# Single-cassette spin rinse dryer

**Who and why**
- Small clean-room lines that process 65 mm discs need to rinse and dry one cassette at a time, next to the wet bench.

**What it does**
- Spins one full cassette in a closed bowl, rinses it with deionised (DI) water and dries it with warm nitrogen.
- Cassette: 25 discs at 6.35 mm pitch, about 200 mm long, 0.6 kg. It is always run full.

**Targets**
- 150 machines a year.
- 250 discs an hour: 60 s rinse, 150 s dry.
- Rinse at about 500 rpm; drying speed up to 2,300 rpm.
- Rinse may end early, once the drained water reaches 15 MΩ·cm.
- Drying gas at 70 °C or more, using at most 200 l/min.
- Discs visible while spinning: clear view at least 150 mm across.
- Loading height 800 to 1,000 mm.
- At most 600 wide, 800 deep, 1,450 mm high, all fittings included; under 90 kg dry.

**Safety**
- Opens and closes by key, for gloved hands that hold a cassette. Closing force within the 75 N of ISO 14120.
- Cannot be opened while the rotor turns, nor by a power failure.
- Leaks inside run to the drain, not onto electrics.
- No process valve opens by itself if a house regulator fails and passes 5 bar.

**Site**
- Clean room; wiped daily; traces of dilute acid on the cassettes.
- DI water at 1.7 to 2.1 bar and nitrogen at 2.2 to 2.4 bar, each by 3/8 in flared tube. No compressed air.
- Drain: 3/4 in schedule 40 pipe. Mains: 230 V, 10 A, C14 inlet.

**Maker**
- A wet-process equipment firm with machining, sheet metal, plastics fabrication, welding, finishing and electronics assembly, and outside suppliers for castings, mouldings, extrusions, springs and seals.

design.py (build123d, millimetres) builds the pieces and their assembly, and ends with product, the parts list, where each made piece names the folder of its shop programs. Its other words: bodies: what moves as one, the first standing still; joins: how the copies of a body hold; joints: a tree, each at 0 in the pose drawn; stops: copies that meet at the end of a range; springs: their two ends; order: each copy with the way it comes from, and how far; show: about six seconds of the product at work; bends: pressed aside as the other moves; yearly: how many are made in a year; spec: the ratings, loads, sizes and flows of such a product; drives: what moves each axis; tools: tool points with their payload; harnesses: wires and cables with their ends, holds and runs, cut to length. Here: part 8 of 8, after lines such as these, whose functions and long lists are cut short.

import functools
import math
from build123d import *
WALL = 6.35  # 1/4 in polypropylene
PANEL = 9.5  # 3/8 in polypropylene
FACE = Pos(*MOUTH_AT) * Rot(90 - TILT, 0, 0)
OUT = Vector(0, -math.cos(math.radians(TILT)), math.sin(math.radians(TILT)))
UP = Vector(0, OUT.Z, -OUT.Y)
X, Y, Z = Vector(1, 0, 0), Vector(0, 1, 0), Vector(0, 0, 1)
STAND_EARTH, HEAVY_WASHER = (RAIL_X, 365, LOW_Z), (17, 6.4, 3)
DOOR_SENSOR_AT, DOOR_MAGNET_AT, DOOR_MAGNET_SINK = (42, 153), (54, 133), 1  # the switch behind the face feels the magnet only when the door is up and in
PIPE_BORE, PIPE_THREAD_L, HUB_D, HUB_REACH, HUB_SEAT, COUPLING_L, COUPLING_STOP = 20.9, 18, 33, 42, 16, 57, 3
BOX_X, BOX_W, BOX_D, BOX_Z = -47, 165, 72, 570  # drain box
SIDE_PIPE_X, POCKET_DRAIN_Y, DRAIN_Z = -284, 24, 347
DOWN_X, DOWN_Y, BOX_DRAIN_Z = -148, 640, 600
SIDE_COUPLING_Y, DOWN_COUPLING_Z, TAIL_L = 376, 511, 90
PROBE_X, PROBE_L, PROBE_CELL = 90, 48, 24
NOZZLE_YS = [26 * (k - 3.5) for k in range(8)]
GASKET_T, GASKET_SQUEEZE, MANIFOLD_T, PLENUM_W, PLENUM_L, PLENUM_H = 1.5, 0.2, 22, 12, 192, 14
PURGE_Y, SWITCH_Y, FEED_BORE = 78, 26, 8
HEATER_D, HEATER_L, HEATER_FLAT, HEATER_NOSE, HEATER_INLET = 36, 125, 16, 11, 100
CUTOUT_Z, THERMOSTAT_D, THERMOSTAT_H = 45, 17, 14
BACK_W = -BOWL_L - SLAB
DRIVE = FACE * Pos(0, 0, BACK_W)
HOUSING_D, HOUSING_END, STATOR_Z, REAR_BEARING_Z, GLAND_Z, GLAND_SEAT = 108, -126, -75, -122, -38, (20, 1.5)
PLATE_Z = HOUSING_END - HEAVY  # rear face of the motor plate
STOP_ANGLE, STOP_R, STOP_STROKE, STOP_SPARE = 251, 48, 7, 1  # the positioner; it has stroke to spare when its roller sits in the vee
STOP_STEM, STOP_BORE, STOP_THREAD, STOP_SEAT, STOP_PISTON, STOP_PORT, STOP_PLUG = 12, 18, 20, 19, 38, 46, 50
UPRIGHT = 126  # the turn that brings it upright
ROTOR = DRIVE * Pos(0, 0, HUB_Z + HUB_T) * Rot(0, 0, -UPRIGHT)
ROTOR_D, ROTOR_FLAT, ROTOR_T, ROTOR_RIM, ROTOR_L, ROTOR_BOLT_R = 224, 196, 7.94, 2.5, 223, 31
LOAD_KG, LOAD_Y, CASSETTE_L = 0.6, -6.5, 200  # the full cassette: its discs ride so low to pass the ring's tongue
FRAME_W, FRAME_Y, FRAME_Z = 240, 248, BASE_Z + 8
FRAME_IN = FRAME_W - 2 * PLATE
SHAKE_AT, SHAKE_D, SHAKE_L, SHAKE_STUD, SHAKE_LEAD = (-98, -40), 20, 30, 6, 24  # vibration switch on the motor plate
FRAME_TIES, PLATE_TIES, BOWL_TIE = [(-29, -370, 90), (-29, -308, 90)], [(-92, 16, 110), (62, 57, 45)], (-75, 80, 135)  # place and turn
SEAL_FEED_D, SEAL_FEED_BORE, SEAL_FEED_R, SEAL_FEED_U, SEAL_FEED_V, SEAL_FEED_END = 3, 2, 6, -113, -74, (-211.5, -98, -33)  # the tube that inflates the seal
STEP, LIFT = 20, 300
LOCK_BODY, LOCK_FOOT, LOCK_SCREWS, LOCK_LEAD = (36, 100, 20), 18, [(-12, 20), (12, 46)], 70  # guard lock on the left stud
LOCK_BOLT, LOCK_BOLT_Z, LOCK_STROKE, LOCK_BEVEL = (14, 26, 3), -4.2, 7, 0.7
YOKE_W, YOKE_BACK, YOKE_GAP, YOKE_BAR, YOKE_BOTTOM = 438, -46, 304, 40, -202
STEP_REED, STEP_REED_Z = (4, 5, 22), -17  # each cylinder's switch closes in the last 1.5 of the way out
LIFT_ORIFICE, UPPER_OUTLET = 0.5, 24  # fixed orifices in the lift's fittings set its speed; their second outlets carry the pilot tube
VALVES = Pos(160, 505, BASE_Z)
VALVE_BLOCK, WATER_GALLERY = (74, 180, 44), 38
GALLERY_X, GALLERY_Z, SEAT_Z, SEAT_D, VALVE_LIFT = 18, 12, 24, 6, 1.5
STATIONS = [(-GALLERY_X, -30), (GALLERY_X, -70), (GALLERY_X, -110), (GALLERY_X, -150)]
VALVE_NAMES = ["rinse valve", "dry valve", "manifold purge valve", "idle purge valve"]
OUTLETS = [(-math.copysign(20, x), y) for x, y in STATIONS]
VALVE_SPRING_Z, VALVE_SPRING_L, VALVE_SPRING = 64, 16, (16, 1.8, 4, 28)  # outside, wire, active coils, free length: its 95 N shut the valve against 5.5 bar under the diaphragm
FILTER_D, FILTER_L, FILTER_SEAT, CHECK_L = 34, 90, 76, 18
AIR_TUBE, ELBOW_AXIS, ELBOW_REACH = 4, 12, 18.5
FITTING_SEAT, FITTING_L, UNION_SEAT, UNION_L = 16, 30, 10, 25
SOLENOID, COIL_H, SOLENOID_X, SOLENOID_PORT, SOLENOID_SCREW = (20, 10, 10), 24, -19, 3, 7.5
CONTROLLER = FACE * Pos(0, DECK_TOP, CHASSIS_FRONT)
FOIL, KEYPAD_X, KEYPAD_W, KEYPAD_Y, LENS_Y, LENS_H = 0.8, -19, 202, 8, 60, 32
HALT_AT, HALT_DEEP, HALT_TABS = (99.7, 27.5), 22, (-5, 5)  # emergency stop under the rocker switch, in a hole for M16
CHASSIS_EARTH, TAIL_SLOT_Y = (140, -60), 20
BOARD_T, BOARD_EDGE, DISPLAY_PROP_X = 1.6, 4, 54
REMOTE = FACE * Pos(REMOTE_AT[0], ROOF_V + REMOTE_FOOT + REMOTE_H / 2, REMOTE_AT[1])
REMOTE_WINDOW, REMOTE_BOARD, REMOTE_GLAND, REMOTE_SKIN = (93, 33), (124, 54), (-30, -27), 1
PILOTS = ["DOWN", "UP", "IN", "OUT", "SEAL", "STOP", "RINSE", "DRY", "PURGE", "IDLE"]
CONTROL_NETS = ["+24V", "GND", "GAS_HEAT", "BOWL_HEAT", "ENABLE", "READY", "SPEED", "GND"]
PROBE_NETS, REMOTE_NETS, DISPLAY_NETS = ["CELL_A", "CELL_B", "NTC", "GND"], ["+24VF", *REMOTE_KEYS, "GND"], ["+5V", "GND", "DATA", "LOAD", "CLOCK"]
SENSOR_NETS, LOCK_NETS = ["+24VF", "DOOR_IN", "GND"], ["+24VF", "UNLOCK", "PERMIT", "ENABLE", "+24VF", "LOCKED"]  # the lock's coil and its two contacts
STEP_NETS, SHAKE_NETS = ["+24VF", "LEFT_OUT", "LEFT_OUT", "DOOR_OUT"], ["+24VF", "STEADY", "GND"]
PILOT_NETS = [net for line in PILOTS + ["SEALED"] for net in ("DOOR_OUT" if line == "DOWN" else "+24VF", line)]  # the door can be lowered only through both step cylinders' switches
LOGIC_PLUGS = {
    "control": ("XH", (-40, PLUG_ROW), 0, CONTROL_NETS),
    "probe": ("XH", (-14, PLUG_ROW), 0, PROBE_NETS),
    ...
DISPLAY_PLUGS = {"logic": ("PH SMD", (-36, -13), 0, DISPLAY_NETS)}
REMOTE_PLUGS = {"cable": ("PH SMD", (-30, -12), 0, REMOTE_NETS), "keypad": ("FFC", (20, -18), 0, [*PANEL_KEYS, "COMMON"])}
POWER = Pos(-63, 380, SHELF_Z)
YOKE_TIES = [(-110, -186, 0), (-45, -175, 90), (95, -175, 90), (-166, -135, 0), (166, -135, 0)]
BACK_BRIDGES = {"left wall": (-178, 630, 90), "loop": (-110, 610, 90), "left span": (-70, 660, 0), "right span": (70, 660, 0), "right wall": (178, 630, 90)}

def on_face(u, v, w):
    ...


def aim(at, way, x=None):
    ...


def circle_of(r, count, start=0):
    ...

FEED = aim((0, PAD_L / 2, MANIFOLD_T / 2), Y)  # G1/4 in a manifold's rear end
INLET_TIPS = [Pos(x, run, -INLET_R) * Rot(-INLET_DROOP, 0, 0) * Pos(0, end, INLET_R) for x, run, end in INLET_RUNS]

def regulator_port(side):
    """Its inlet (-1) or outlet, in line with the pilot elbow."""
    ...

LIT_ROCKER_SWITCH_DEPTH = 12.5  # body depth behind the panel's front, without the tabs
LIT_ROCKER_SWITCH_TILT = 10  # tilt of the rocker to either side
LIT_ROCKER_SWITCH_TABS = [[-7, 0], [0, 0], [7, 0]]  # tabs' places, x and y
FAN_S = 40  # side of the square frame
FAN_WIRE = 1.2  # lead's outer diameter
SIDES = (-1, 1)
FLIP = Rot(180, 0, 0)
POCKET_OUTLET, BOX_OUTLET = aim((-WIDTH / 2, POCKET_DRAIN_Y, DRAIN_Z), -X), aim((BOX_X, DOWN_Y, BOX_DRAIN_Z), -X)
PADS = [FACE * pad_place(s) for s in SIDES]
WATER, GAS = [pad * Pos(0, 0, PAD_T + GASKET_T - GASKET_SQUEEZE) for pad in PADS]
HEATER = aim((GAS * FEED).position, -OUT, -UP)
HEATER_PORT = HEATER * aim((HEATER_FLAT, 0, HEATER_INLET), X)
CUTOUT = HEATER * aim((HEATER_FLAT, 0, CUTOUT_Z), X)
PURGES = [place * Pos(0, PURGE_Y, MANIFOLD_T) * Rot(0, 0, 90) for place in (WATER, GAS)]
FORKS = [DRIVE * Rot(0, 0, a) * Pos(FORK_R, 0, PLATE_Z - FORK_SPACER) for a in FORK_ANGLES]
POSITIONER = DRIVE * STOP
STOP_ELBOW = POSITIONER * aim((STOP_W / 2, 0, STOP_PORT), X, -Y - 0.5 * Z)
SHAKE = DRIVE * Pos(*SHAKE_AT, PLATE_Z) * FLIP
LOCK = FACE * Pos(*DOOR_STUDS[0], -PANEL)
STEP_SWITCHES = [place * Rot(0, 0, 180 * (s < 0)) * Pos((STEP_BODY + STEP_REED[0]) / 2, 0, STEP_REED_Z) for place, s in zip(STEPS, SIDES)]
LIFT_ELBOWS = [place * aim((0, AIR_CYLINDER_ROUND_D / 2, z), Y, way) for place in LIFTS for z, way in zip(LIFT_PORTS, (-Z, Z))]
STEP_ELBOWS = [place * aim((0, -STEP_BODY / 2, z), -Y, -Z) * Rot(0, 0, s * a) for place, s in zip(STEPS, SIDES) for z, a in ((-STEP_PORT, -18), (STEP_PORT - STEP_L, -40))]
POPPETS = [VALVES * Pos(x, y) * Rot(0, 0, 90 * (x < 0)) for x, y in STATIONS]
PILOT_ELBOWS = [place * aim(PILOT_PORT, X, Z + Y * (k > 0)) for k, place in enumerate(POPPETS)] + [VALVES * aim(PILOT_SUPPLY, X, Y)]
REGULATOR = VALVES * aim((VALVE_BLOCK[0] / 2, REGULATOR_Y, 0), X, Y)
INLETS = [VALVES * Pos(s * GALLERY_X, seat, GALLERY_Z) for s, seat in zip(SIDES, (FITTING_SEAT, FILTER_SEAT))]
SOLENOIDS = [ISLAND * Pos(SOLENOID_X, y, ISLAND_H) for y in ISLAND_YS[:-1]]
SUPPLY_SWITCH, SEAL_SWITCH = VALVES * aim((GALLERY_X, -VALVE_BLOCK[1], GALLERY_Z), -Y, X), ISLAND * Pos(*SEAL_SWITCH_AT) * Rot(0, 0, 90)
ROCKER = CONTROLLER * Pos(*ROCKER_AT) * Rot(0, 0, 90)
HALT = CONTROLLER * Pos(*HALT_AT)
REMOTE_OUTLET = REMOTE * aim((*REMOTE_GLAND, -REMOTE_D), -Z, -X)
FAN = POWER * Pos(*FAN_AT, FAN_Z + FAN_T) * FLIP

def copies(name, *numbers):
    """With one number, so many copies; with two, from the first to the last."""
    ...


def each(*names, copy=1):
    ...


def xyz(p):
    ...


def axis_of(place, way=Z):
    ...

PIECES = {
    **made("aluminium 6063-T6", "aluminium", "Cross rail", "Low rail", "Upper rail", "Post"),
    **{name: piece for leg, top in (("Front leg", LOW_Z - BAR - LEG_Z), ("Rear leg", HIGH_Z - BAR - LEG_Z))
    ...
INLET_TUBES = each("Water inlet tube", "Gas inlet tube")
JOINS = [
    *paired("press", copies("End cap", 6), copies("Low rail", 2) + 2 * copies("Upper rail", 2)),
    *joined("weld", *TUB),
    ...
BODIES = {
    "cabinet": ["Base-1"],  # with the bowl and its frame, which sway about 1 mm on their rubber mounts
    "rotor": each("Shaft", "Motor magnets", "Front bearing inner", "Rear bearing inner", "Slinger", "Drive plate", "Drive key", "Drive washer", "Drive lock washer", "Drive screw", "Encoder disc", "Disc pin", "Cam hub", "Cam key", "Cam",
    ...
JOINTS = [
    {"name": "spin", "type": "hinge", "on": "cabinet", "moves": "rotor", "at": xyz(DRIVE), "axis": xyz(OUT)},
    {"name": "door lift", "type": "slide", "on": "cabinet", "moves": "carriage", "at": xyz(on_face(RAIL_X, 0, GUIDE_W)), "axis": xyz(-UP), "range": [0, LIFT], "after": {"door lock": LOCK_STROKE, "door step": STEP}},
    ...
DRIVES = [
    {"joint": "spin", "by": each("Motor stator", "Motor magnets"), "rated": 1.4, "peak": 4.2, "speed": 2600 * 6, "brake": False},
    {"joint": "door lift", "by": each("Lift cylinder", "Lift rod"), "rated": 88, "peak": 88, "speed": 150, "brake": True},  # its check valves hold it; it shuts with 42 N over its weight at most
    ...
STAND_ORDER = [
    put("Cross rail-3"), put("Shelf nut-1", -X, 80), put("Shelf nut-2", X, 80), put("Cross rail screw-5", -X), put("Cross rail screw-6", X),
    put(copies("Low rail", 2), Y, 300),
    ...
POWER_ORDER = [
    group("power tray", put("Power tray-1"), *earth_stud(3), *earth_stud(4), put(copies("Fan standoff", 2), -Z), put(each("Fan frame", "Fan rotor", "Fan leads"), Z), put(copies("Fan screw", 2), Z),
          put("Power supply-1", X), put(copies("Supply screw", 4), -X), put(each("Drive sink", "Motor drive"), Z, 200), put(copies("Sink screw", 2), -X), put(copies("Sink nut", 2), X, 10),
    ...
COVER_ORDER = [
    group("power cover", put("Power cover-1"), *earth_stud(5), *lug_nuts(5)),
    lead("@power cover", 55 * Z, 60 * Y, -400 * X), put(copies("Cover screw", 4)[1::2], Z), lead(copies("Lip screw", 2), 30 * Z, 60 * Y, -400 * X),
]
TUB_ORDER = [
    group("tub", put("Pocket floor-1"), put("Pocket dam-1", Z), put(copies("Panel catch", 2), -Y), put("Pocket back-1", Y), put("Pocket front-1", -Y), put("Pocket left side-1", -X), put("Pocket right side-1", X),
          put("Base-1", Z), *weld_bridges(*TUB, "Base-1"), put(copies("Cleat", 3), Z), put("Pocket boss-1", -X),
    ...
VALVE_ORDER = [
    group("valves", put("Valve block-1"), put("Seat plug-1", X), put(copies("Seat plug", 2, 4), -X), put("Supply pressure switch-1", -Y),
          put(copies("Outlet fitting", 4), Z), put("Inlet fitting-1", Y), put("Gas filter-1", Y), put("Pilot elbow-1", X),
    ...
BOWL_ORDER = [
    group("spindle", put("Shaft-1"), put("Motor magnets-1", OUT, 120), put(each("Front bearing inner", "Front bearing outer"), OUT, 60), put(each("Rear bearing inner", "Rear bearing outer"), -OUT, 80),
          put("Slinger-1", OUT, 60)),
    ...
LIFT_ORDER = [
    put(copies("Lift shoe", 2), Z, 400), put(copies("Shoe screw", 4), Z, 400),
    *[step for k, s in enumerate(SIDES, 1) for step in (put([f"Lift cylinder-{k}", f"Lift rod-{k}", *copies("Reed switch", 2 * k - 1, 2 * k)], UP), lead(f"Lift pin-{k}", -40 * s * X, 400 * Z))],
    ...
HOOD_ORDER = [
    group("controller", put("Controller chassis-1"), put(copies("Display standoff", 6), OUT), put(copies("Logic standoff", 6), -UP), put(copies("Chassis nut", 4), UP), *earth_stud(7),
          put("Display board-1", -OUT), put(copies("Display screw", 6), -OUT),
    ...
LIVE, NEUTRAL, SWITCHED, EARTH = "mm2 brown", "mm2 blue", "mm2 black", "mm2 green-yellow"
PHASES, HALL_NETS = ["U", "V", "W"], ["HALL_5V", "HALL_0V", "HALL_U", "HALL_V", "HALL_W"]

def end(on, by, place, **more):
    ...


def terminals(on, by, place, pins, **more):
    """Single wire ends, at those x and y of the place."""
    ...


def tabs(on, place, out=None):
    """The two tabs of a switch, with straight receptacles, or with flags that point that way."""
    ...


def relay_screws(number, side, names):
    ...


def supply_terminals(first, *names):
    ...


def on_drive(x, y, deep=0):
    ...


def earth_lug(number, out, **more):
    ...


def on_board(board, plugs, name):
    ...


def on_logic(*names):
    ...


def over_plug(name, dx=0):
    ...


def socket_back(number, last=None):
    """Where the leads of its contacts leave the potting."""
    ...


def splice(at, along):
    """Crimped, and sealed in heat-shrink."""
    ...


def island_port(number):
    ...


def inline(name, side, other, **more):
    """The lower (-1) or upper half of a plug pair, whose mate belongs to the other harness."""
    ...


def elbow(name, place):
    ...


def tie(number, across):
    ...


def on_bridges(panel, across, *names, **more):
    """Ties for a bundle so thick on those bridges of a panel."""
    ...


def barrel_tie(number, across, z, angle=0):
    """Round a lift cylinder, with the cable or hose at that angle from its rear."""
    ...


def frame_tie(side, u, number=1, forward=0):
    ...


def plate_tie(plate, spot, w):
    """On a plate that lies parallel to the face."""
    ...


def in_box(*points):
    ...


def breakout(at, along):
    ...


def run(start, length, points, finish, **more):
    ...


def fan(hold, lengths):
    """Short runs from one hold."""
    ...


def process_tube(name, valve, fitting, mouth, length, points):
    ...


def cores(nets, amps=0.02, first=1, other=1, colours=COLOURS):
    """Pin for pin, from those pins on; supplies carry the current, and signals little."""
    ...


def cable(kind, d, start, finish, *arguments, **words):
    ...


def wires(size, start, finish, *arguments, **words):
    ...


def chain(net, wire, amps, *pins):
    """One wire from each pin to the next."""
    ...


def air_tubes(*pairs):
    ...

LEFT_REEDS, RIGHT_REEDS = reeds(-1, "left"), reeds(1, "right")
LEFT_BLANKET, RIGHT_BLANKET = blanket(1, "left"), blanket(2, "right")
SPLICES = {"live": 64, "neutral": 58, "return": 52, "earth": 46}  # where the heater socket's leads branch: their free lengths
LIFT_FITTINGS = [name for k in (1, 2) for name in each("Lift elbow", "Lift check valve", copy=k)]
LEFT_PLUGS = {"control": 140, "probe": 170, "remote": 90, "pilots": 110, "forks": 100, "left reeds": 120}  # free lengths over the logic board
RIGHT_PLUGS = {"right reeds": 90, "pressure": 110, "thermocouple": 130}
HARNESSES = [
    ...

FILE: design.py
    {"name": "Box signals", "after": "Earth terminal-1",
     "ends": {"socket": socket_back(1), "fan": end("Fan leads-1", "lead", FAN * aim((0, -FAN_S / 2 - 12, FAN_WIRE / 2), -Y), row=xyz(X)), "supply": supply_terminals(3, "minus", "plus"), "gas relay": relay_screws(1, 1, "34"), "bowl relay": relay_screws(2, 1, "34"),
              "commands": end("Motor drive-1", "JST PH 5", on_drive(8, 28.6), row=xyz(Z)), "halls": end("Motor drive-1", "JST PH 6", on_drive(8, 7.2), row=xyz(Z))},
     "holds": {"upper": breakout(POWER * Pos(72, 55, 142), X), "drive": breakout(POWER * Pos(76, -20, 146), Y), "lower": breakout(POWER * Pos(-50, 56, 86), Z)},
     "runs": [run("socket", 35, [], "upper", cover="sleeve"), run("upper", 100, in_box((52, 40, 144), (66, 4, 146)), "drive"), run("lower", 150, in_box((-96, 10, 22), (-92, 50, 36), (-62, 62, 58)), "fan", cover="sleeve"),
              run("drive", 56, in_box((76, -46, 136)), "commands"), run("drive", 80, in_box((84, -46, 132), (72, -52, 111)), "halls"),
              run("upper", 165, in_box((-30, 56, 130)), "lower", cover="sleeve"), run("lower", 85, in_box((-70, 44, 62), (-94, 26, 64)), "supply", cover="sleeve"),
              run("lower", 120, in_box((-30, 10, 46), (-4, -8, 28)), "gas relay", cover="sleeve"), run("lower", 105, in_box((-30, 52, 40), (0, 46, 26)), "bowl relay", cover="sleeve")],
     "wires": [*chain("+24V", "AWG24 red 600 V", 0.6, "socket.1", "supply.plus", "bowl relay.3", "gas relay.3"), *chain("GND", "AWG24 black 600 V", 0.6, "supply.minus", "socket.2"),
               *chain("GAS_HEAT", "AWG24 white 600 V", 0.02, "socket.3", "gas relay.4"), *chain("BOWL_HEAT", "AWG24 brown 600 V", 0.02, "socket.4", "bowl relay.4"),
               *chain("+24V", "AWG24 red 600 V", 0.05, "gas relay.3", "fan.1"), *chain("GND", "AWG24 black 600 V", 0.05, "fan.2", "supply.minus")],
     "cables": [{"kind": "5x0.14 cable, grey", "d": 4.2, "from": "socket", "to": "commands", "cores": cores(CONTROL_NETS[4:], first=5) + cores(["+24V"], other=5)},
                cable("5x0.14 cable, grey", 4.2, "socket", "halls", HALL_NETS, first=9)]},

    {"name": "Stand earth", "after": "Earth terminal-1",
     "ends": {"tray": earth_lug(4, -Y), "stand": {**end("Stand earth washer-1", "ring M6", aim(Vector(STAND_EARTH) + HEAVY_WASHER[2] * Z, -Y)), "row": xyz(Z)}},
     "runs": [run("tray", 190, [(85, 325, 338), (180, 322, 334)], "stand")], "wires": chain("PE", f"2.5 {EARTH}", 0, "tray.1", "stand.1")},
    {"name": "Motor tail", "after": "@rotor",
     "ends": {"socket": socket_back(5), "plate": earth_lug(2, -X), **inline("phases", -1, "Motor")},
     "holds": {"frame": frame_tie(1, -FRAME_W / 2 - 3, 2, 2.5), "part": breakout((-142, 432, 762), Z)},
     "runs": [run("socket", 85, [(-152, 452, 728)], "part"), run("plate", 148, [(-140, 505, 830), (-150, 450, 810)], "part"), run("part", 62, [], "frame"), run("frame", 47, [], "phases")],
     "wires": chain("PE", f"0.75 {EARTH}", 0, "socket.4", "plate.1"), "cables": [cable("3x0.75 cable, grey", 5.7, "socket", "phases", PHASES, 2.8)]},
    {"name": "Control tail", "after": "@rotor",
     "ends": {"socket": socket_back(6, 13), **inline("halls", -1, "Motor"), **inline("loom", -1, "Left loom")},
     "holds": {"frame": frame_tie(1, -FRAME_W / 2 - 2.5, 2, -3.5), "fork": breakout((-188, 472, 720), Y)},
     "runs": [run("socket", 18, [], "fork"), run("fork", 88, [], "loom"), run("fork", 142, [(-172, 440, 734), (-150, 424, 768)], "frame"), run("frame", 53, [], "halls")],
     "cables": [cable("8x0.14 cable, grey", 4.9, "socket", "loom", CONTROL_NETS, 0.7), cable("5x0.14 cable, grey", 4.2, "socket", "halls", HALL_NETS, first=9)]},
    {"name": "Motor", "after": "@rotor",
     "ends": {"motor": terminals("Motor leads-1", "lead", DRIVE * aim((0, 37.5, GLAND_Z), Y), dict(zip("14526738", circle_of(1.8, 8)))),
              **inline("phases", 1, "Motor tail", fitted_in_place=True), **inline("halls", 1, "Control tail", fitted_in_place=True)},  # the housings go on once the leads are through the gland
     "holds": {"bowl": tie(2, 6)},
     "runs": [run("motor", 148, [DRIVE * Pos(0, 80, GLAND_Z), DRIVE * Pos(-30, 105, -22)], "bowl", cover="grey sleeve"), *fan("bowl", {"phases": 68, "halls": 73})],
     "wires": [*wires("AWG20 PTFE", "phases", "motor", PHASES, 2.8), *wires("AWG26 PTFE", "halls", "motor", HALL_NETS, other=4)]},
    {"name": "Heaters", "after": "@rotor",
     "ends": {"socket": socket_back(8), "bracket": earth_lug(6, X), "frame": earth_lug(1, -UP), "chassis": earth_lug(7, -OUT, after="@hood"),
              "rocker": terminals("Switch housing-1", "spade 4.8", ROCKER * Pos(0, 0, -LIT_ROCKER_SWITCH_DEPTH - 1) * FLIP, dict(zip("123", LIT_ROCKER_SWITCH_TABS)), after="@hood"),
              "stop": terminals("Emergency stop body-1", "spade 4.8", HALT * Pos(0, 0, -HALT_DEEP - 1) * FLIP, {str(k): (x, 0) for k, x in enumerate(HALT_TABS, 1)}, after="@hood"),
              "pressure": tabs("Gas pressure switch-1", GAS * Pos(0, SWITCH_Y, MANIFOLD_T + 39), -OUT), "cut-out": end("Heater cut-out-1", "lead", CUTOUT * Pos(0, 0, THERMOSTAT_H)),
              "cartridge": end("Cartridge heater-1", "lead", HEATER * Pos(2.5, 0, HEATER_L + 14)), **LEFT_BLANKET[0], **RIGHT_BLANKET[0],
              **{name: splice((-168 + 8 * k, 478, 840), -Z) for k, name in enumerate(SPLICES)}},
     "holds": {"left": frame_tie(1, -FRAME_W / 2 - 5), "right": frame_tie(2, FRAME_IN / 2 - 5), "heater": breakout(on_face(76, 45, -322), UP), **LEFT_BLANKET[1], **RIGHT_BLANKET[1],
               **on_bridges("Deck", 6, "rear deck", after="@hood"), "switch": breakout(CONTROLLER * Pos(122, 22, -115), OUT)},
     "runs": [run("socket", 105, [(-150, 468, 754), (-130, 478, 772)], "left"), run("bracket", 62, [(-135, 490, 772)], "left"), run("frame", 85, [on_face(-126, -62, -350)], "left"),
              run("right", 140, [on_face(130, 5, -360), on_face(172, 5, -330)], "right side"), *RIGHT_BLANKET[2],
              run("left", 135, [on_face(-130, 12, -360), on_face(-172, 12, -330)], "left side"), *LEFT_BLANKET[2], *fan("left", SPLICES),
              run("left", 335, [on_face(-110, 2, -370), on_face(-85, -40, -370), on_face(0, -85, -370), on_face(90, -65, -370)], "right", cover="braid"),
              run("right", 105, [on_face(95, 2, -345)], "heater"), run("heater", 85, [], "cut-out"), run("heater", 180, [on_face(72, 90, -370), on_face(85, 112, -425)], "cartridge", cover="sleeve"),
              run("heater", 265, [on_face(72, 140, -305), on_face(115, 176, -230)], "pressure"),
              run("heater", 260, [on_face(66, 150, -310), on_face(112, 210, -250)], "rear deck", cover="sleeve"), run("rear deck", 95, [], "switch"), run("switch", 105, [], "rocker"), run("switch", 90, [], "stop"), run("switch", 55, [], "chassis")],
     "wires": [*chain("L_GAS", f"0.75 {SWITCHED} silicone", 1.8, "socket.1", "pressure.1"), *chain("L_FLOW", f"0.75 {SWITCHED} silicone", 1.8, "pressure.2", "cut-out.1"),
               *chain("L_COOL", f"0.75 {SWITCHED} PTFE", 1.8, "cut-out.2", "cartridge.1"), *chain("N", f"0.75 {NEUTRAL} PTFE", 1.8, "cartridge.2", "return.1", "socket.3"),
               *chain("N", f"0.75 {NEUTRAL}", 0.01, "rocker.3", "return.1"), *chain("L_BOWL", f"0.75 {SWITCHED}", 2.5, "socket.2", "live.1"), *chain("N", f"0.75 {NEUTRAL}", 2.5, "neutral.1", "socket.6"),
               *chain("L_FUSED", f"0.75 {LIVE}", 0.1, "socket.4", "stop.1"), *chain("L_STOP", f"0.75 {LIVE}", 0.1, "stop.2", "rocker.1"), *chain("L_COIL", f"0.75 {SWITCHED}", 0.1, "rocker.2", "socket.5"),
               *chain("PE", f"1 {EARTH}", 0, "socket.7", "earth.1", "bracket.1"), *chain("PE", f"1 {EARTH}", 0, "frame.1", "earth.1", "chassis.1"), *LEFT_BLANKET[3], *RIGHT_BLANKET[3]]},
    {"name": "Valve leads", "after": "@pilots",
     "ends": {**inline("island", -1, "Left loom"), "SEALED": tabs("Door pressure switch-1", SEAL_SWITCH * Pos(0, 0, 35)),
              **{name: end(f"Pilot valve-{k + 1}", "lead", SOLENOIDS[k] * Pos(2, 0, SOLENOID[2] + COIL_H)) for k, name in enumerate(PILOTS)}},
     "runs": fan("island", {**dict(zip(PILOTS, (108, 98, 88, 78, 70, 62, 56, 52, 51, 54))), "SEALED": 60}),
     "cables": [cable("2x0.14 cable, black", 3, "island", name, PILOT_NETS[2 * k:2 * k + 2], first=2 * k + 1) for k, name in enumerate(PILOTS + ["SEALED"])]},
    {"name": "Left loom", "after": "@hood",
     "ends": {**on_logic(*LEFT_PLUGS), **LEFT_REEDS[0], "cell": socket_back(4), "keys": socket_back(7, 7),
              **{f"fork {k}": end(f"Fork board-{k}", "lead", place * aim((7, 0, -BOARD_T / 2), X)) for k, place in enumerate(FORKS, 1)},
              "shake": end("Vibration switch-1", "lead", SHAKE * aim((-SHAKE_D / 2, 0, SHAKE_LEAD), -X)),
              **inline("island", 1, "Valve leads"), **inline("loom", 1, "Control tail"), **inline("carriage", 1, "Door gas")},
     "holds": {**LEFT_REEDS[1], **on_bridges("Hood left side", 18, "low", "high"), **on_bridges("Hood left side", 7.5, "back"), **on_bridges("Deck", 18, "left deck"),
               "fan": breakout(CONTROLLER * Pos(-150, 50, -135), X), "sockets": breakout((-206, 452, 785), (0, -0.5, 1)),
               **{name: plate_tie("Motor plate-1", spot, BACK_W + PLATE_Z - off) for name, off, spot in zip(("plate", "corner"), (4, 2), PLATE_TIES)},
               "pair": breakout(on_face(-22, 55, -446), on_face(-1, -0.7, 0) - FACE.position)},
     "runs": [*LEFT_REEDS[2], run("keys", 65, [], "sockets"), run("cell", 71, [], "sockets"), run("sockets", 100, [], "low"), run("island", 27, [], "low"),
              run("loom", 73, [], "low"), run("carriage", 105, [(-196, 272, 818)], "middle"), run("shake", 140, [(-185, 548, 800)], "back"),
              run("fork 1", 58, [on_face(82, 38, -430)], "corner"), run("corner", 125, [on_face(38, 90, -432), on_face(10, 85, -446)], "pair"),
              run("fork 2", 100, [on_face(28, 88, -440), on_face(5, 78, -446)], "pair"),
              run("pair", 86, [], "plate"), run("plate", 146, [(-185, 545, 818)], "back"), run("back", 140, [(-208, 425, 815)], "low"),
              run("low", 130, [], "high", cover="spiral"), run("high", 120, [(-208, 396, 1050)], "left deck", cover="spiral"), run("left deck", 110, [CONTROLLER * Pos(-196, 32, -148)], "fan"),
              *[run("fan", length, [over_plug(name, -12)], name) for name, length in LEFT_PLUGS.items()]],
     "cables": [cable("8x0.14 cable, grey", 4.9, "loom", "control", CONTROL_NETS, 0.7), cable("4x0.14 screened cable, grey", 4.4, "cell", "probe", PROBE_NETS),
                cable("7x0.14 cable, grey", 4.7, "keys", "remote", REMOTE_NETS), cable("22x0.14 cable, grey", 7.3, "pilots", "island", PILOT_NETS),
                cable("4x0.14 cable, grey", 3.9, "left reeds", "carriage", STEP_NETS, first=5), cable("3x0.14 cable, black", 3.5, "forks", "shake", SHAKE_NETS, first=7),
                *LEFT_REEDS[3], *[cable("3x0.14 cable, grey", 3.6, "forks", f"fork {k}", ["+5V", f"FORK{k}", "GND"], first=3 * k - 2) for k in (1, 2)]]},
    {"name": "Right loom", "after": "@hood",
     "ends": {**on_logic(*RIGHT_PLUGS), **RIGHT_REEDS[0], "switch": tabs("Supply pressure switch-1", SUPPLY_SWITCH * Pos(0, 0, 35)),
              "cartridge": end("Cartridge heater-1", "lead", HEATER * Pos(-3, 0, HEATER_L + 14))},
     "holds": {**RIGHT_REEDS[1], **on_bridges("Hood right side", 8, "low", "high"), **on_bridges("Hood right side", 3.2, "heater"), **on_bridges("Deck", 8, "right deck"),
               "fan": breakout(CONTROLLER * Pos(140, 52, -155), X)},
     "runs": [*RIGHT_REEDS[2], run("switch", 95, [(192, 248, 730)], "sill"), run("cartridge", 148, [(125, 560, 950), (190, 556, 950)], "heater"), run("heater", 142, [(211, 425, 950)], "high"),
              run("low", 130, [], "high"), run("high", 115, [(209, 396, 1050)], "right deck"), run("right deck", 115, [CONTROLLER * Pos(196, 32, -156)], "fan"),
              *[run("fan", length, [over_plug(name, 12)], name) for name, length in RIGHT_PLUGS.items()]],
     "wires": wires("AWG24", "pressure", "switch", LOGIC_PLUGS["pressure"][3]),
     "cables": RIGHT_REEDS[3] + [cable("2x0.22 thermocouple cable type K, green", 3, "thermocouple", "cartridge", LOGIC_PLUGS["thermocouple"][3], colours=("green", "white"))]},
    {"name": "Door sensor", "after": "@face",
     "ends": {**on_logic("door"), "sensor": end("Door sensor-1", "lead", FACE * Pos(*DOOR_SENSOR_AT, -PANEL) * Pos(14, 3, -12) * FLIP),
              "lock": end("Door lock-1", "lead", LOCK * aim((LOCK_BODY[0] / 2, LOCK_LEAD, -LOCK_BODY[2] / 2), X))},
     "holds": on_bridges("Deck", 6.8, "near", "far") | on_bridges("Deck", 4.5, "front"),
     "runs": [run("sensor", 130, [on_face(50, 160, -60)], "near"), run("lock", 135, [on_face(-100, 160, -26)], "front"), run("front", 125, [on_face(28, 180, -50)], "near"), run("near", 104, [], "far"),
              run("far", 148, [on_face(24, 190, -230), on_face(20, 232, -224), over_plug("door") * Pos(0, 0, -20)], "door")],
     "cables": [cable("3x0.14 cable, black", 3.5, "door", "sensor", SENSOR_NETS), cable("6x0.14 cable, black", 4.5, "door", "lock", LOCK_NETS, 0.17, first=4)]},
    {"name": "Display", "after": "Keypad-1", "ends": {**on_logic("display"), "digits": on_board("Display", DISPLAY_PLUGS, "logic")},
     "runs": [run("display", 65, [], "digits")], "wires": wires("AWG26", "display", "digits", DISPLAY_NETS, 0.2)},
    {"name": "Keypad tail", "after": "Keypad-1", "ends": {**on_logic("keypad"), "foil": end("Keypad-1", "lead", CONTROLLER * Pos(KEYPAD_X, TAIL_SLOT_Y) * FLIP, row=xyz(X))},
     "runs": [run("foil", 50, [], "keypad")], "cables": [{"kind": "FFC 6-way 1.0 pitch", "from": "foil", "to": "keypad", "amps": 0.01}]},
    {"name": "Remote cores", "after": "Remote board screw-4",
     "ends": {"board": on_board("Remote", REMOTE_PLUGS, "cable"), "gland": terminals("Remote gland-1", "lead", REMOTE_OUTLET * Pos(0, 0, -8) * FLIP, dict(zip("1234567", circle_of(2, 7))))},
     "runs": [run("board", 110, [REMOTE * Pos(-10, 15, -32), REMOTE * Pos(5, -8, -32), REMOTE * Pos(-15, -26, -34)], "gland")], "wires": wires("AWG24", "board", "gland", REMOTE_NETS)},
    {"name": "Remote tail", "after": "Remote board screw-4",
     "ends": {"board": on_board("Remote", REMOTE_PLUGS, "keypad"), "foil": end("Remote keypad-1", "lead", REMOTE * aim((REMOTE_PLUGS["keypad"][1][0], REMOTE_BOARD[1] / 2, -WALL - FOIL / 2), Y), row=xyz(X))},
     "runs": [run("foil", 17, [REMOTE * Pos(REMOTE_PLUGS["keypad"][1][0], 33, -10)], "board")], "cables": [{"kind": "FFC 6-way 1.0 pitch", "from": "foil", "to": "board", "amps": 0.01}]},
    {"name": "Regulator feed", "after": "Regulator screw-2",
     "ends": {"block": elbow("Pilot elbow-1", PILOT_ELBOWS[4]), "regulator": end("Pilot regulator-1", "fitting", REGULATOR * regulator_port(-1))},
     "runs": [run("block", 58, [], "regulator")], "cables": air_tubes(("block", "regulator"))},
    {"name": "Pilot gas", "after": "@rotor",
     "ends": {**{f"port {k}": island_port(k) for k in range(6, 12)}, "positioner": elbow("Positioner elbow-1", STOP_ELBOW),
              **{f"pilot {k}": elbow(name, place) for k, (name, place) in enumerate(zip(copies("Valve elbow", 4), PILOT_ELBOWS), 1)},
              "regulator": end("Pilot regulator-1", "fitting", REGULATOR * regulator_port(1))},
     "holds": {"gather": breakout((-133, 452, 715.5), Y), **on_bridges("Base", 13, "left", "rear", "vent", "right"), "spread": breakout((136, 578, 760), (0.2, -0.15, 1)),
               **on_bridges("Hood right side", 11, "back", after="@hood")},
     "runs": [*[run(f"port {k}", 156 - 10 * k, [], "gather") for k in range(6, 12)], run("gather", 70, [], "left"), run("left", 82, [(-122, 560, 718)], "rear"),
              run("rear", 104, [(-45, 578, 733), (-18, 582, 735)], "positioner"),
              run("rear", 118, [], "vent", cover="spiral"), run("vent", 83, [], "right", cover="spiral"), run("right", 58, [], "spread"),
              run("spread", 135, [(140, 562, 808), (142, 520, 812)], "pilot 1"), run("spread", 142, [(155, 568, 802), (200, 540, 810)], "back"),
              *[run("back", length, [PILOT_ELBOWS[k - 1] * Pos(45, 0, ELBOW_AXIS)], f"pilot {k}") for k, length in enumerate((76, 110, 148), 2)],
              run("regulator", 200, [(208, 528, 730), (196, 552, 778), (156, 570, 796)], "spread")],
     "cables": air_tubes(("port 6", "positioner"), ("port 11", "regulator"), *[(f"port {k + 6}", f"pilot {k}") for k in range(1, 5)])},
    {"name": "Door gas", "after": "@rotor",
     "ends": {**{f"port {k}": island_port(k) for k in (*range(1, 6), *range(12, 16))}, "seal": end("Seal feed-1", "fitting", FACE * aim(SEAL_FEED_END, -Y)),
              **{f"{port} {k}": elbow(name, place * Pos(0, 0, z - ELBOW_AXIS)) for k, (name, place) in enumerate(zip(LIFT_FITTINGS, LIFT_ELBOWS), 1) for port, z in (("lift", ELBOW_AXIS), ("release", UPPER_OUTLET))},
              **{f"step {k}": elbow(f"Step elbow-{k}", place) for k, place in enumerate(STEP_ELBOWS, 1)}, **inline("carriage", -1, "Left loom"),
              **{f"switch {k}": end(f"Step switch-{k}", "lead", place * Pos(0, 0, -STEP_REED[2] / 2) * FLIP) for k, place in enumerate(STEP_SWITCHES, 1)}},
     "holds": {"gather": breakout((-156, 288, 718), (-1, -0.2, 0)), **on_bridges("Base", 14, "front"), "part": breakout((-178, 226, 690), -Z),
               **on_bridges("Pocket back", 10, *BACK_BRIDGES), "left barrel": barrel_tie(1, 7, -188, -35), "right barrel": barrel_tie(2, 7, -188, 35),
               **{name: plate_tie("Yoke-1", spot, YOKE_BACK - off) for (name, off), spot in zip({"yoke": 7.5, "left bar": 5.5, "right bar": 5.5, "left leg": 5.5, "right leg": 5.5}.items(), YOKE_TIES)}},
     "runs": [*[run(f"port {k}", 42 + 12 * k, [(-140 + 2 * k, 302 + 3 * k, 712)], "gather") for k in range(1, 6)],
              *[run(f"port {k + 11}", 42 + 12 * k, [(-140 + 2 * k, 302 + 3 * k, 720)], "gather") for k in range(1, 5)], run("gather", 37, [], "front"), run("front", 60, [(-178, 236, 716)], "part"),
              *fan("part", {"left wall": 62, "loop": 115, "left span": 126}), run("left span", 141, [], "right span"), run("right span", 128, [(160, 226, 658)], "right wall"),
              *[step for k, (s, hand) in enumerate(zip(SIDES, ("left", "right"))) for step in (
                  run(f"{hand} wall", 145, [(s * 192, 215, 592), (s * 205, 200, 625)], f"lift {2 * k + 1}"),
                  run(f"{hand} wall", 146, [], f"{hand} barrel"), run(f"{hand} barrel", 143, [], f"lift {2 * k + 2}"),
                  run(f"{hand} barrel", 169, [], f"release {2 * k + 1}"), run(f"{hand} barrel", 145, [], f"release {2 * k + 2}"))],
              run("loop", 425, [(-110, 215, 520), (-110, 175, 490), (-110, 130, 540)], "yoke", cover="spiral"),
              run("yoke", 77, [], "left bar"), run("left bar", 141, [], "right bar"), run("right bar", 95, [], "right leg"), run("yoke", 85, [], "left leg"),
              run("yoke", 167, [on_face(-118, -135, -52), on_face(-150, -118, -34), on_face(-195, -122, -33)], "seal"),
              run("part", 90, [], "carriage"), *[run(leg, 175, [on_face(s * 180, -70, -90), on_face(s * 188, -26, -100)], f"switch {k}") for k, (s, leg) in enumerate(zip(SIDES, ("left leg", "right leg")), 1)],
              *[run(leg, length, [on_face(s * u, v, w)], f"step {2 * (s > 0) + k}") for s, leg in zip(SIDES, ("left leg", "right leg"))
                for k, (length, (u, v, w)) in enumerate(((140, (156, -58, -93)), (158, (151, -52, -123))), 1)]],
     "cables": air_tubes(("port 5", "seal"), ("release 1", "release 2"), ("release 3", "release 4"), *[(f"port {first + k % 2 + 11 * (k // 2)}", f"{name} {k + 1}") for name, first in (("lift", 1), ("step", 3)) for k in range(4)])
               + [cable("2x0.14 robot cable, black", 3.5, "carriage", f"switch {k}", STEP_NETS[2 * k - 2:2 * k], first=2 * k - 1) for k in (1, 2)]},
    process_tube("Rinse water", 1, "Feed fitting-1", WATER * FEED * Pos(0, 0, FITTING_SEAT), 570, [(172, 500, 875), (90, 565, 940), (-50, 545, 955), (-105, 480, 962)]),
    process_tube("Dry gas", 2, "Dry gas fitting-1", HEATER_PORT * Pos(0, 0, FITTING_SEAT), 185, []),
    process_tube("Manifold purge", 3, "Purge check valve-1", PURGES[0] * Pos(0, 0, CHECK_L + FITTING_SEAT), 770, [(152, 412, 840), (152, 425, 900), (140, 430, 1020), (20, 418, 1105), (-115, 405, 1135), (-170, 388, 1095)]),
    process_tube("Idle purge", 4, "Orifice fitting-1", PURGES[1] * Pos(0, 0, FITTING_SEAT), 500, [(160, 335, 830), (178, 325, 880), (200, 410, 960), (200, 440, 1010), (195, 420, 1062), (165, 385, 1052)]),
]

product = {
    "name": "Single-stack spin rinse dryer",
    "yearly": 150,
    "pieces": PIECES,
    "bodies": BODIES,
    "joins": JOINS,
    "joints": JOINTS,
    "drives": DRIVES,
    "tools": [{"on": "Rotor back-1", "at": xyz(ROTOR * Pos(0, LOAD_Y, ROTOR_T + CASSETTE_L / 2)), "payload_kg": LOAD_KG}],  # a cassette with 25 discs
    "stops": [
        *[{"joint": "door lift", "at": at, "between": each("Lift rod", "Lift cylinder")} for at in (0, LIFT)],
        {"joint": "door step", "at": 0, "between": each("Door stud", "Face panel")},
        {"joint": "door step", "at": STEP, "between": each("Step rod", "Step cylinder")},
        *[{"joint": "door lock", "at": at, "between": each("Lock bolt", "Door lock")} for at in (0, LOCK_STROKE)],
        {"joint": "positioner", "at": 0, "between": each("Positioner plunger", "Positioner plug")},
        {"joint": "positioner", "at": STOP_STROKE, "between": each("Roller outer", "Cam")},
        *[{"joint": name, "at": 0, "between": [f"Poppet-{k}", "Valve block-1"]} for k, name in enumerate(VALVE_NAMES, 1)],
        *[{"joint": name, "at": VALVE_LIFT, "between": each("Valve piston", "Valve bonnet", copy=k)} for k, name in enumerate(VALVE_NAMES, 1)],
    ],
    "springs": [
        {"copy": "Positioner spring-1", "from": ["cabinet", xyz(POSITIONER * Pos(0, 0, STOP_SEAT))], "to": ["plunger", xyz(POSITIONER * Pos(0, 0, STOP_PISTON))]},
        *[{"copy": f"Valve spring-{k}", "from": [name, xyz(place * Pos(0, 0, VALVE_SPRING_Z))], "to": ["cabinet", xyz(place * Pos(0, 0, VALVE_SPRING_Z + VALVE_SPRING_L))]}
          for k, (name, place) in enumerate(zip(VALVE_NAMES, POPPETS), 1)],
    ],
    "bends": [each("Diaphragm", "Poppet", copy=k) for k in range(1, 5)],
    "harnesses": HARNESSES,
    "order": STAND_ORDER + POWER_ORDER + TUB_ORDER + VALVE_ORDER + LIFT_ORDER + BOWL_ORDER + COVER_ORDER + HOOD_ORDER,
    "show": [
        {"move": {"power switch": 2 * LIT_ROCKER_SWITCH_TILT, "rinse valve": VALVE_LIFT}, "seconds": 0.3},
        {"move": {"spin": 720}, "seconds": 1.2, "steady": True},
        {"move": {"spin": 1800 + UPRIGHT, "rinse valve": 0, "dry valve": VALVE_LIFT}, "seconds": 1.3},
        {"move": {"positioner": STOP_STROKE, "dry valve": 0}, "seconds": 0.3},
        {"move": {"door lock": LOCK_STROKE}, "seconds": 0.2},
        {"move": {"door step": STEP}, "seconds": 0.4},
        {"move": {"door lift": LIFT}, "seconds": 1.4},
        {"move": {"door lift": 0}, "seconds": 1.4},
        {"move": {"door step": 0}, "seconds": 0.4},
        {"move": {"door lock": 0, "positioner": 0}, "seconds": 0.2},
    ],
    "spec": {
        "grams": 72000,
        "size": [None, None, 1285],  # over the remote control
        "mates": [*[[f"Union elbow-{k}", "flare 3/8", xyz(place * tip * Pos(0, UNION_SEAT, -UNION_L)), xyz(-axis_of(tip))] for k, (place, tip) in enumerate(zip(INLETS, INLET_TIPS), 1)],
                  ["Tail pipe-1", "pipe 3/4 schedule 40", [DOWN_X, DOWN_Y, DRAIN_Z - HUB_SEAT - TAIL_L], [0, 0, -1]],
                  ["Drain box floor-1", "NPT 3/4", [PROBE_X, DOWN_Y, BOX_Z], [0, 0, -1]],
                  ["Mains inlet-1", "IEC C14"], ["Rotor ring-1", "cassette for 65 mm discs", xyz(ROTOR * Pos(0, 0, ROTOR_L)), xyz(OUT)]],
        "flows": [*[{"of": "water" if k == 0 else "nitrogen", "bar": 2.4, "in": xyz(VALVES * Pos(STATIONS[k][0], 5, GALLERY_Z)), "out": xyz(VALVES * Pos(*OUTLETS[k], VALVE_BLOCK[2] + 5)),
                     "open": {name: VALVE_LIFT}, "shut": {name: 0}} for k, name in enumerate(VALVE_NAMES)],
                  *[{"of": medium, "bar": 2.4, "in": xyz(mouth * Pos(0, 0, -3)), "out": xyz(pad * Pos(0, NOZZLE_YS[0], 1))}
                    for medium, mouth, pad in zip(("water", "nitrogen"), (WATER * FEED, HEATER_PORT), PADS)],
                  *[{"of": "water", "bar": 0, "in": xyz(outlet), "out": [DOWN_X, DOWN_Y, DRAIN_Z - TAIL_L], "bore": 15} for outlet in (POCKET_OUTLET * Pos(0, 0, 5), BOX_OUTLET * Pos(0, 0, 5))]],
        "hot": {"Cartridge heater-1": 140, "Heater cut-out-1": 90, "Blanket heater-1": 60, "Blanket heater-2": 60},
        "volts": 230, "watts": 1500, "rpm": 2600, "bar": 2.4, "range_c": [15, 82], "meets": ["DI water", "N2"],
        "wetted": [*each("Bowl shell", "Bowl mouth", "Bowl back", "Trough", "Bowl outlet", "Front shield", "Drive plate", "Rotor back", "Rotor ring", "Rod sleeve", "Water manifold", "Gas manifold",
                         "Heater body", "Valve block", "Seal carrier", "Window", "Retaining rod", "Shaft", "Shaft seal", "Door seal", "Window O-ring", "Shield O-ring", "Nose O-ring", "Cartridge heater",
                         "Heater helix", "Gas filter", "Purge check valve"), *copies("Rotor rail", 8), *copies("Nozzle pad", 2), *copies("Nozzle", 16), *copies("Manifold gasket", 2),
                   *copies("Poppet", 4), *copies("Diaphragm", 4), *copies("Seat plug", 4), *INLET_TUBES],
    },
}
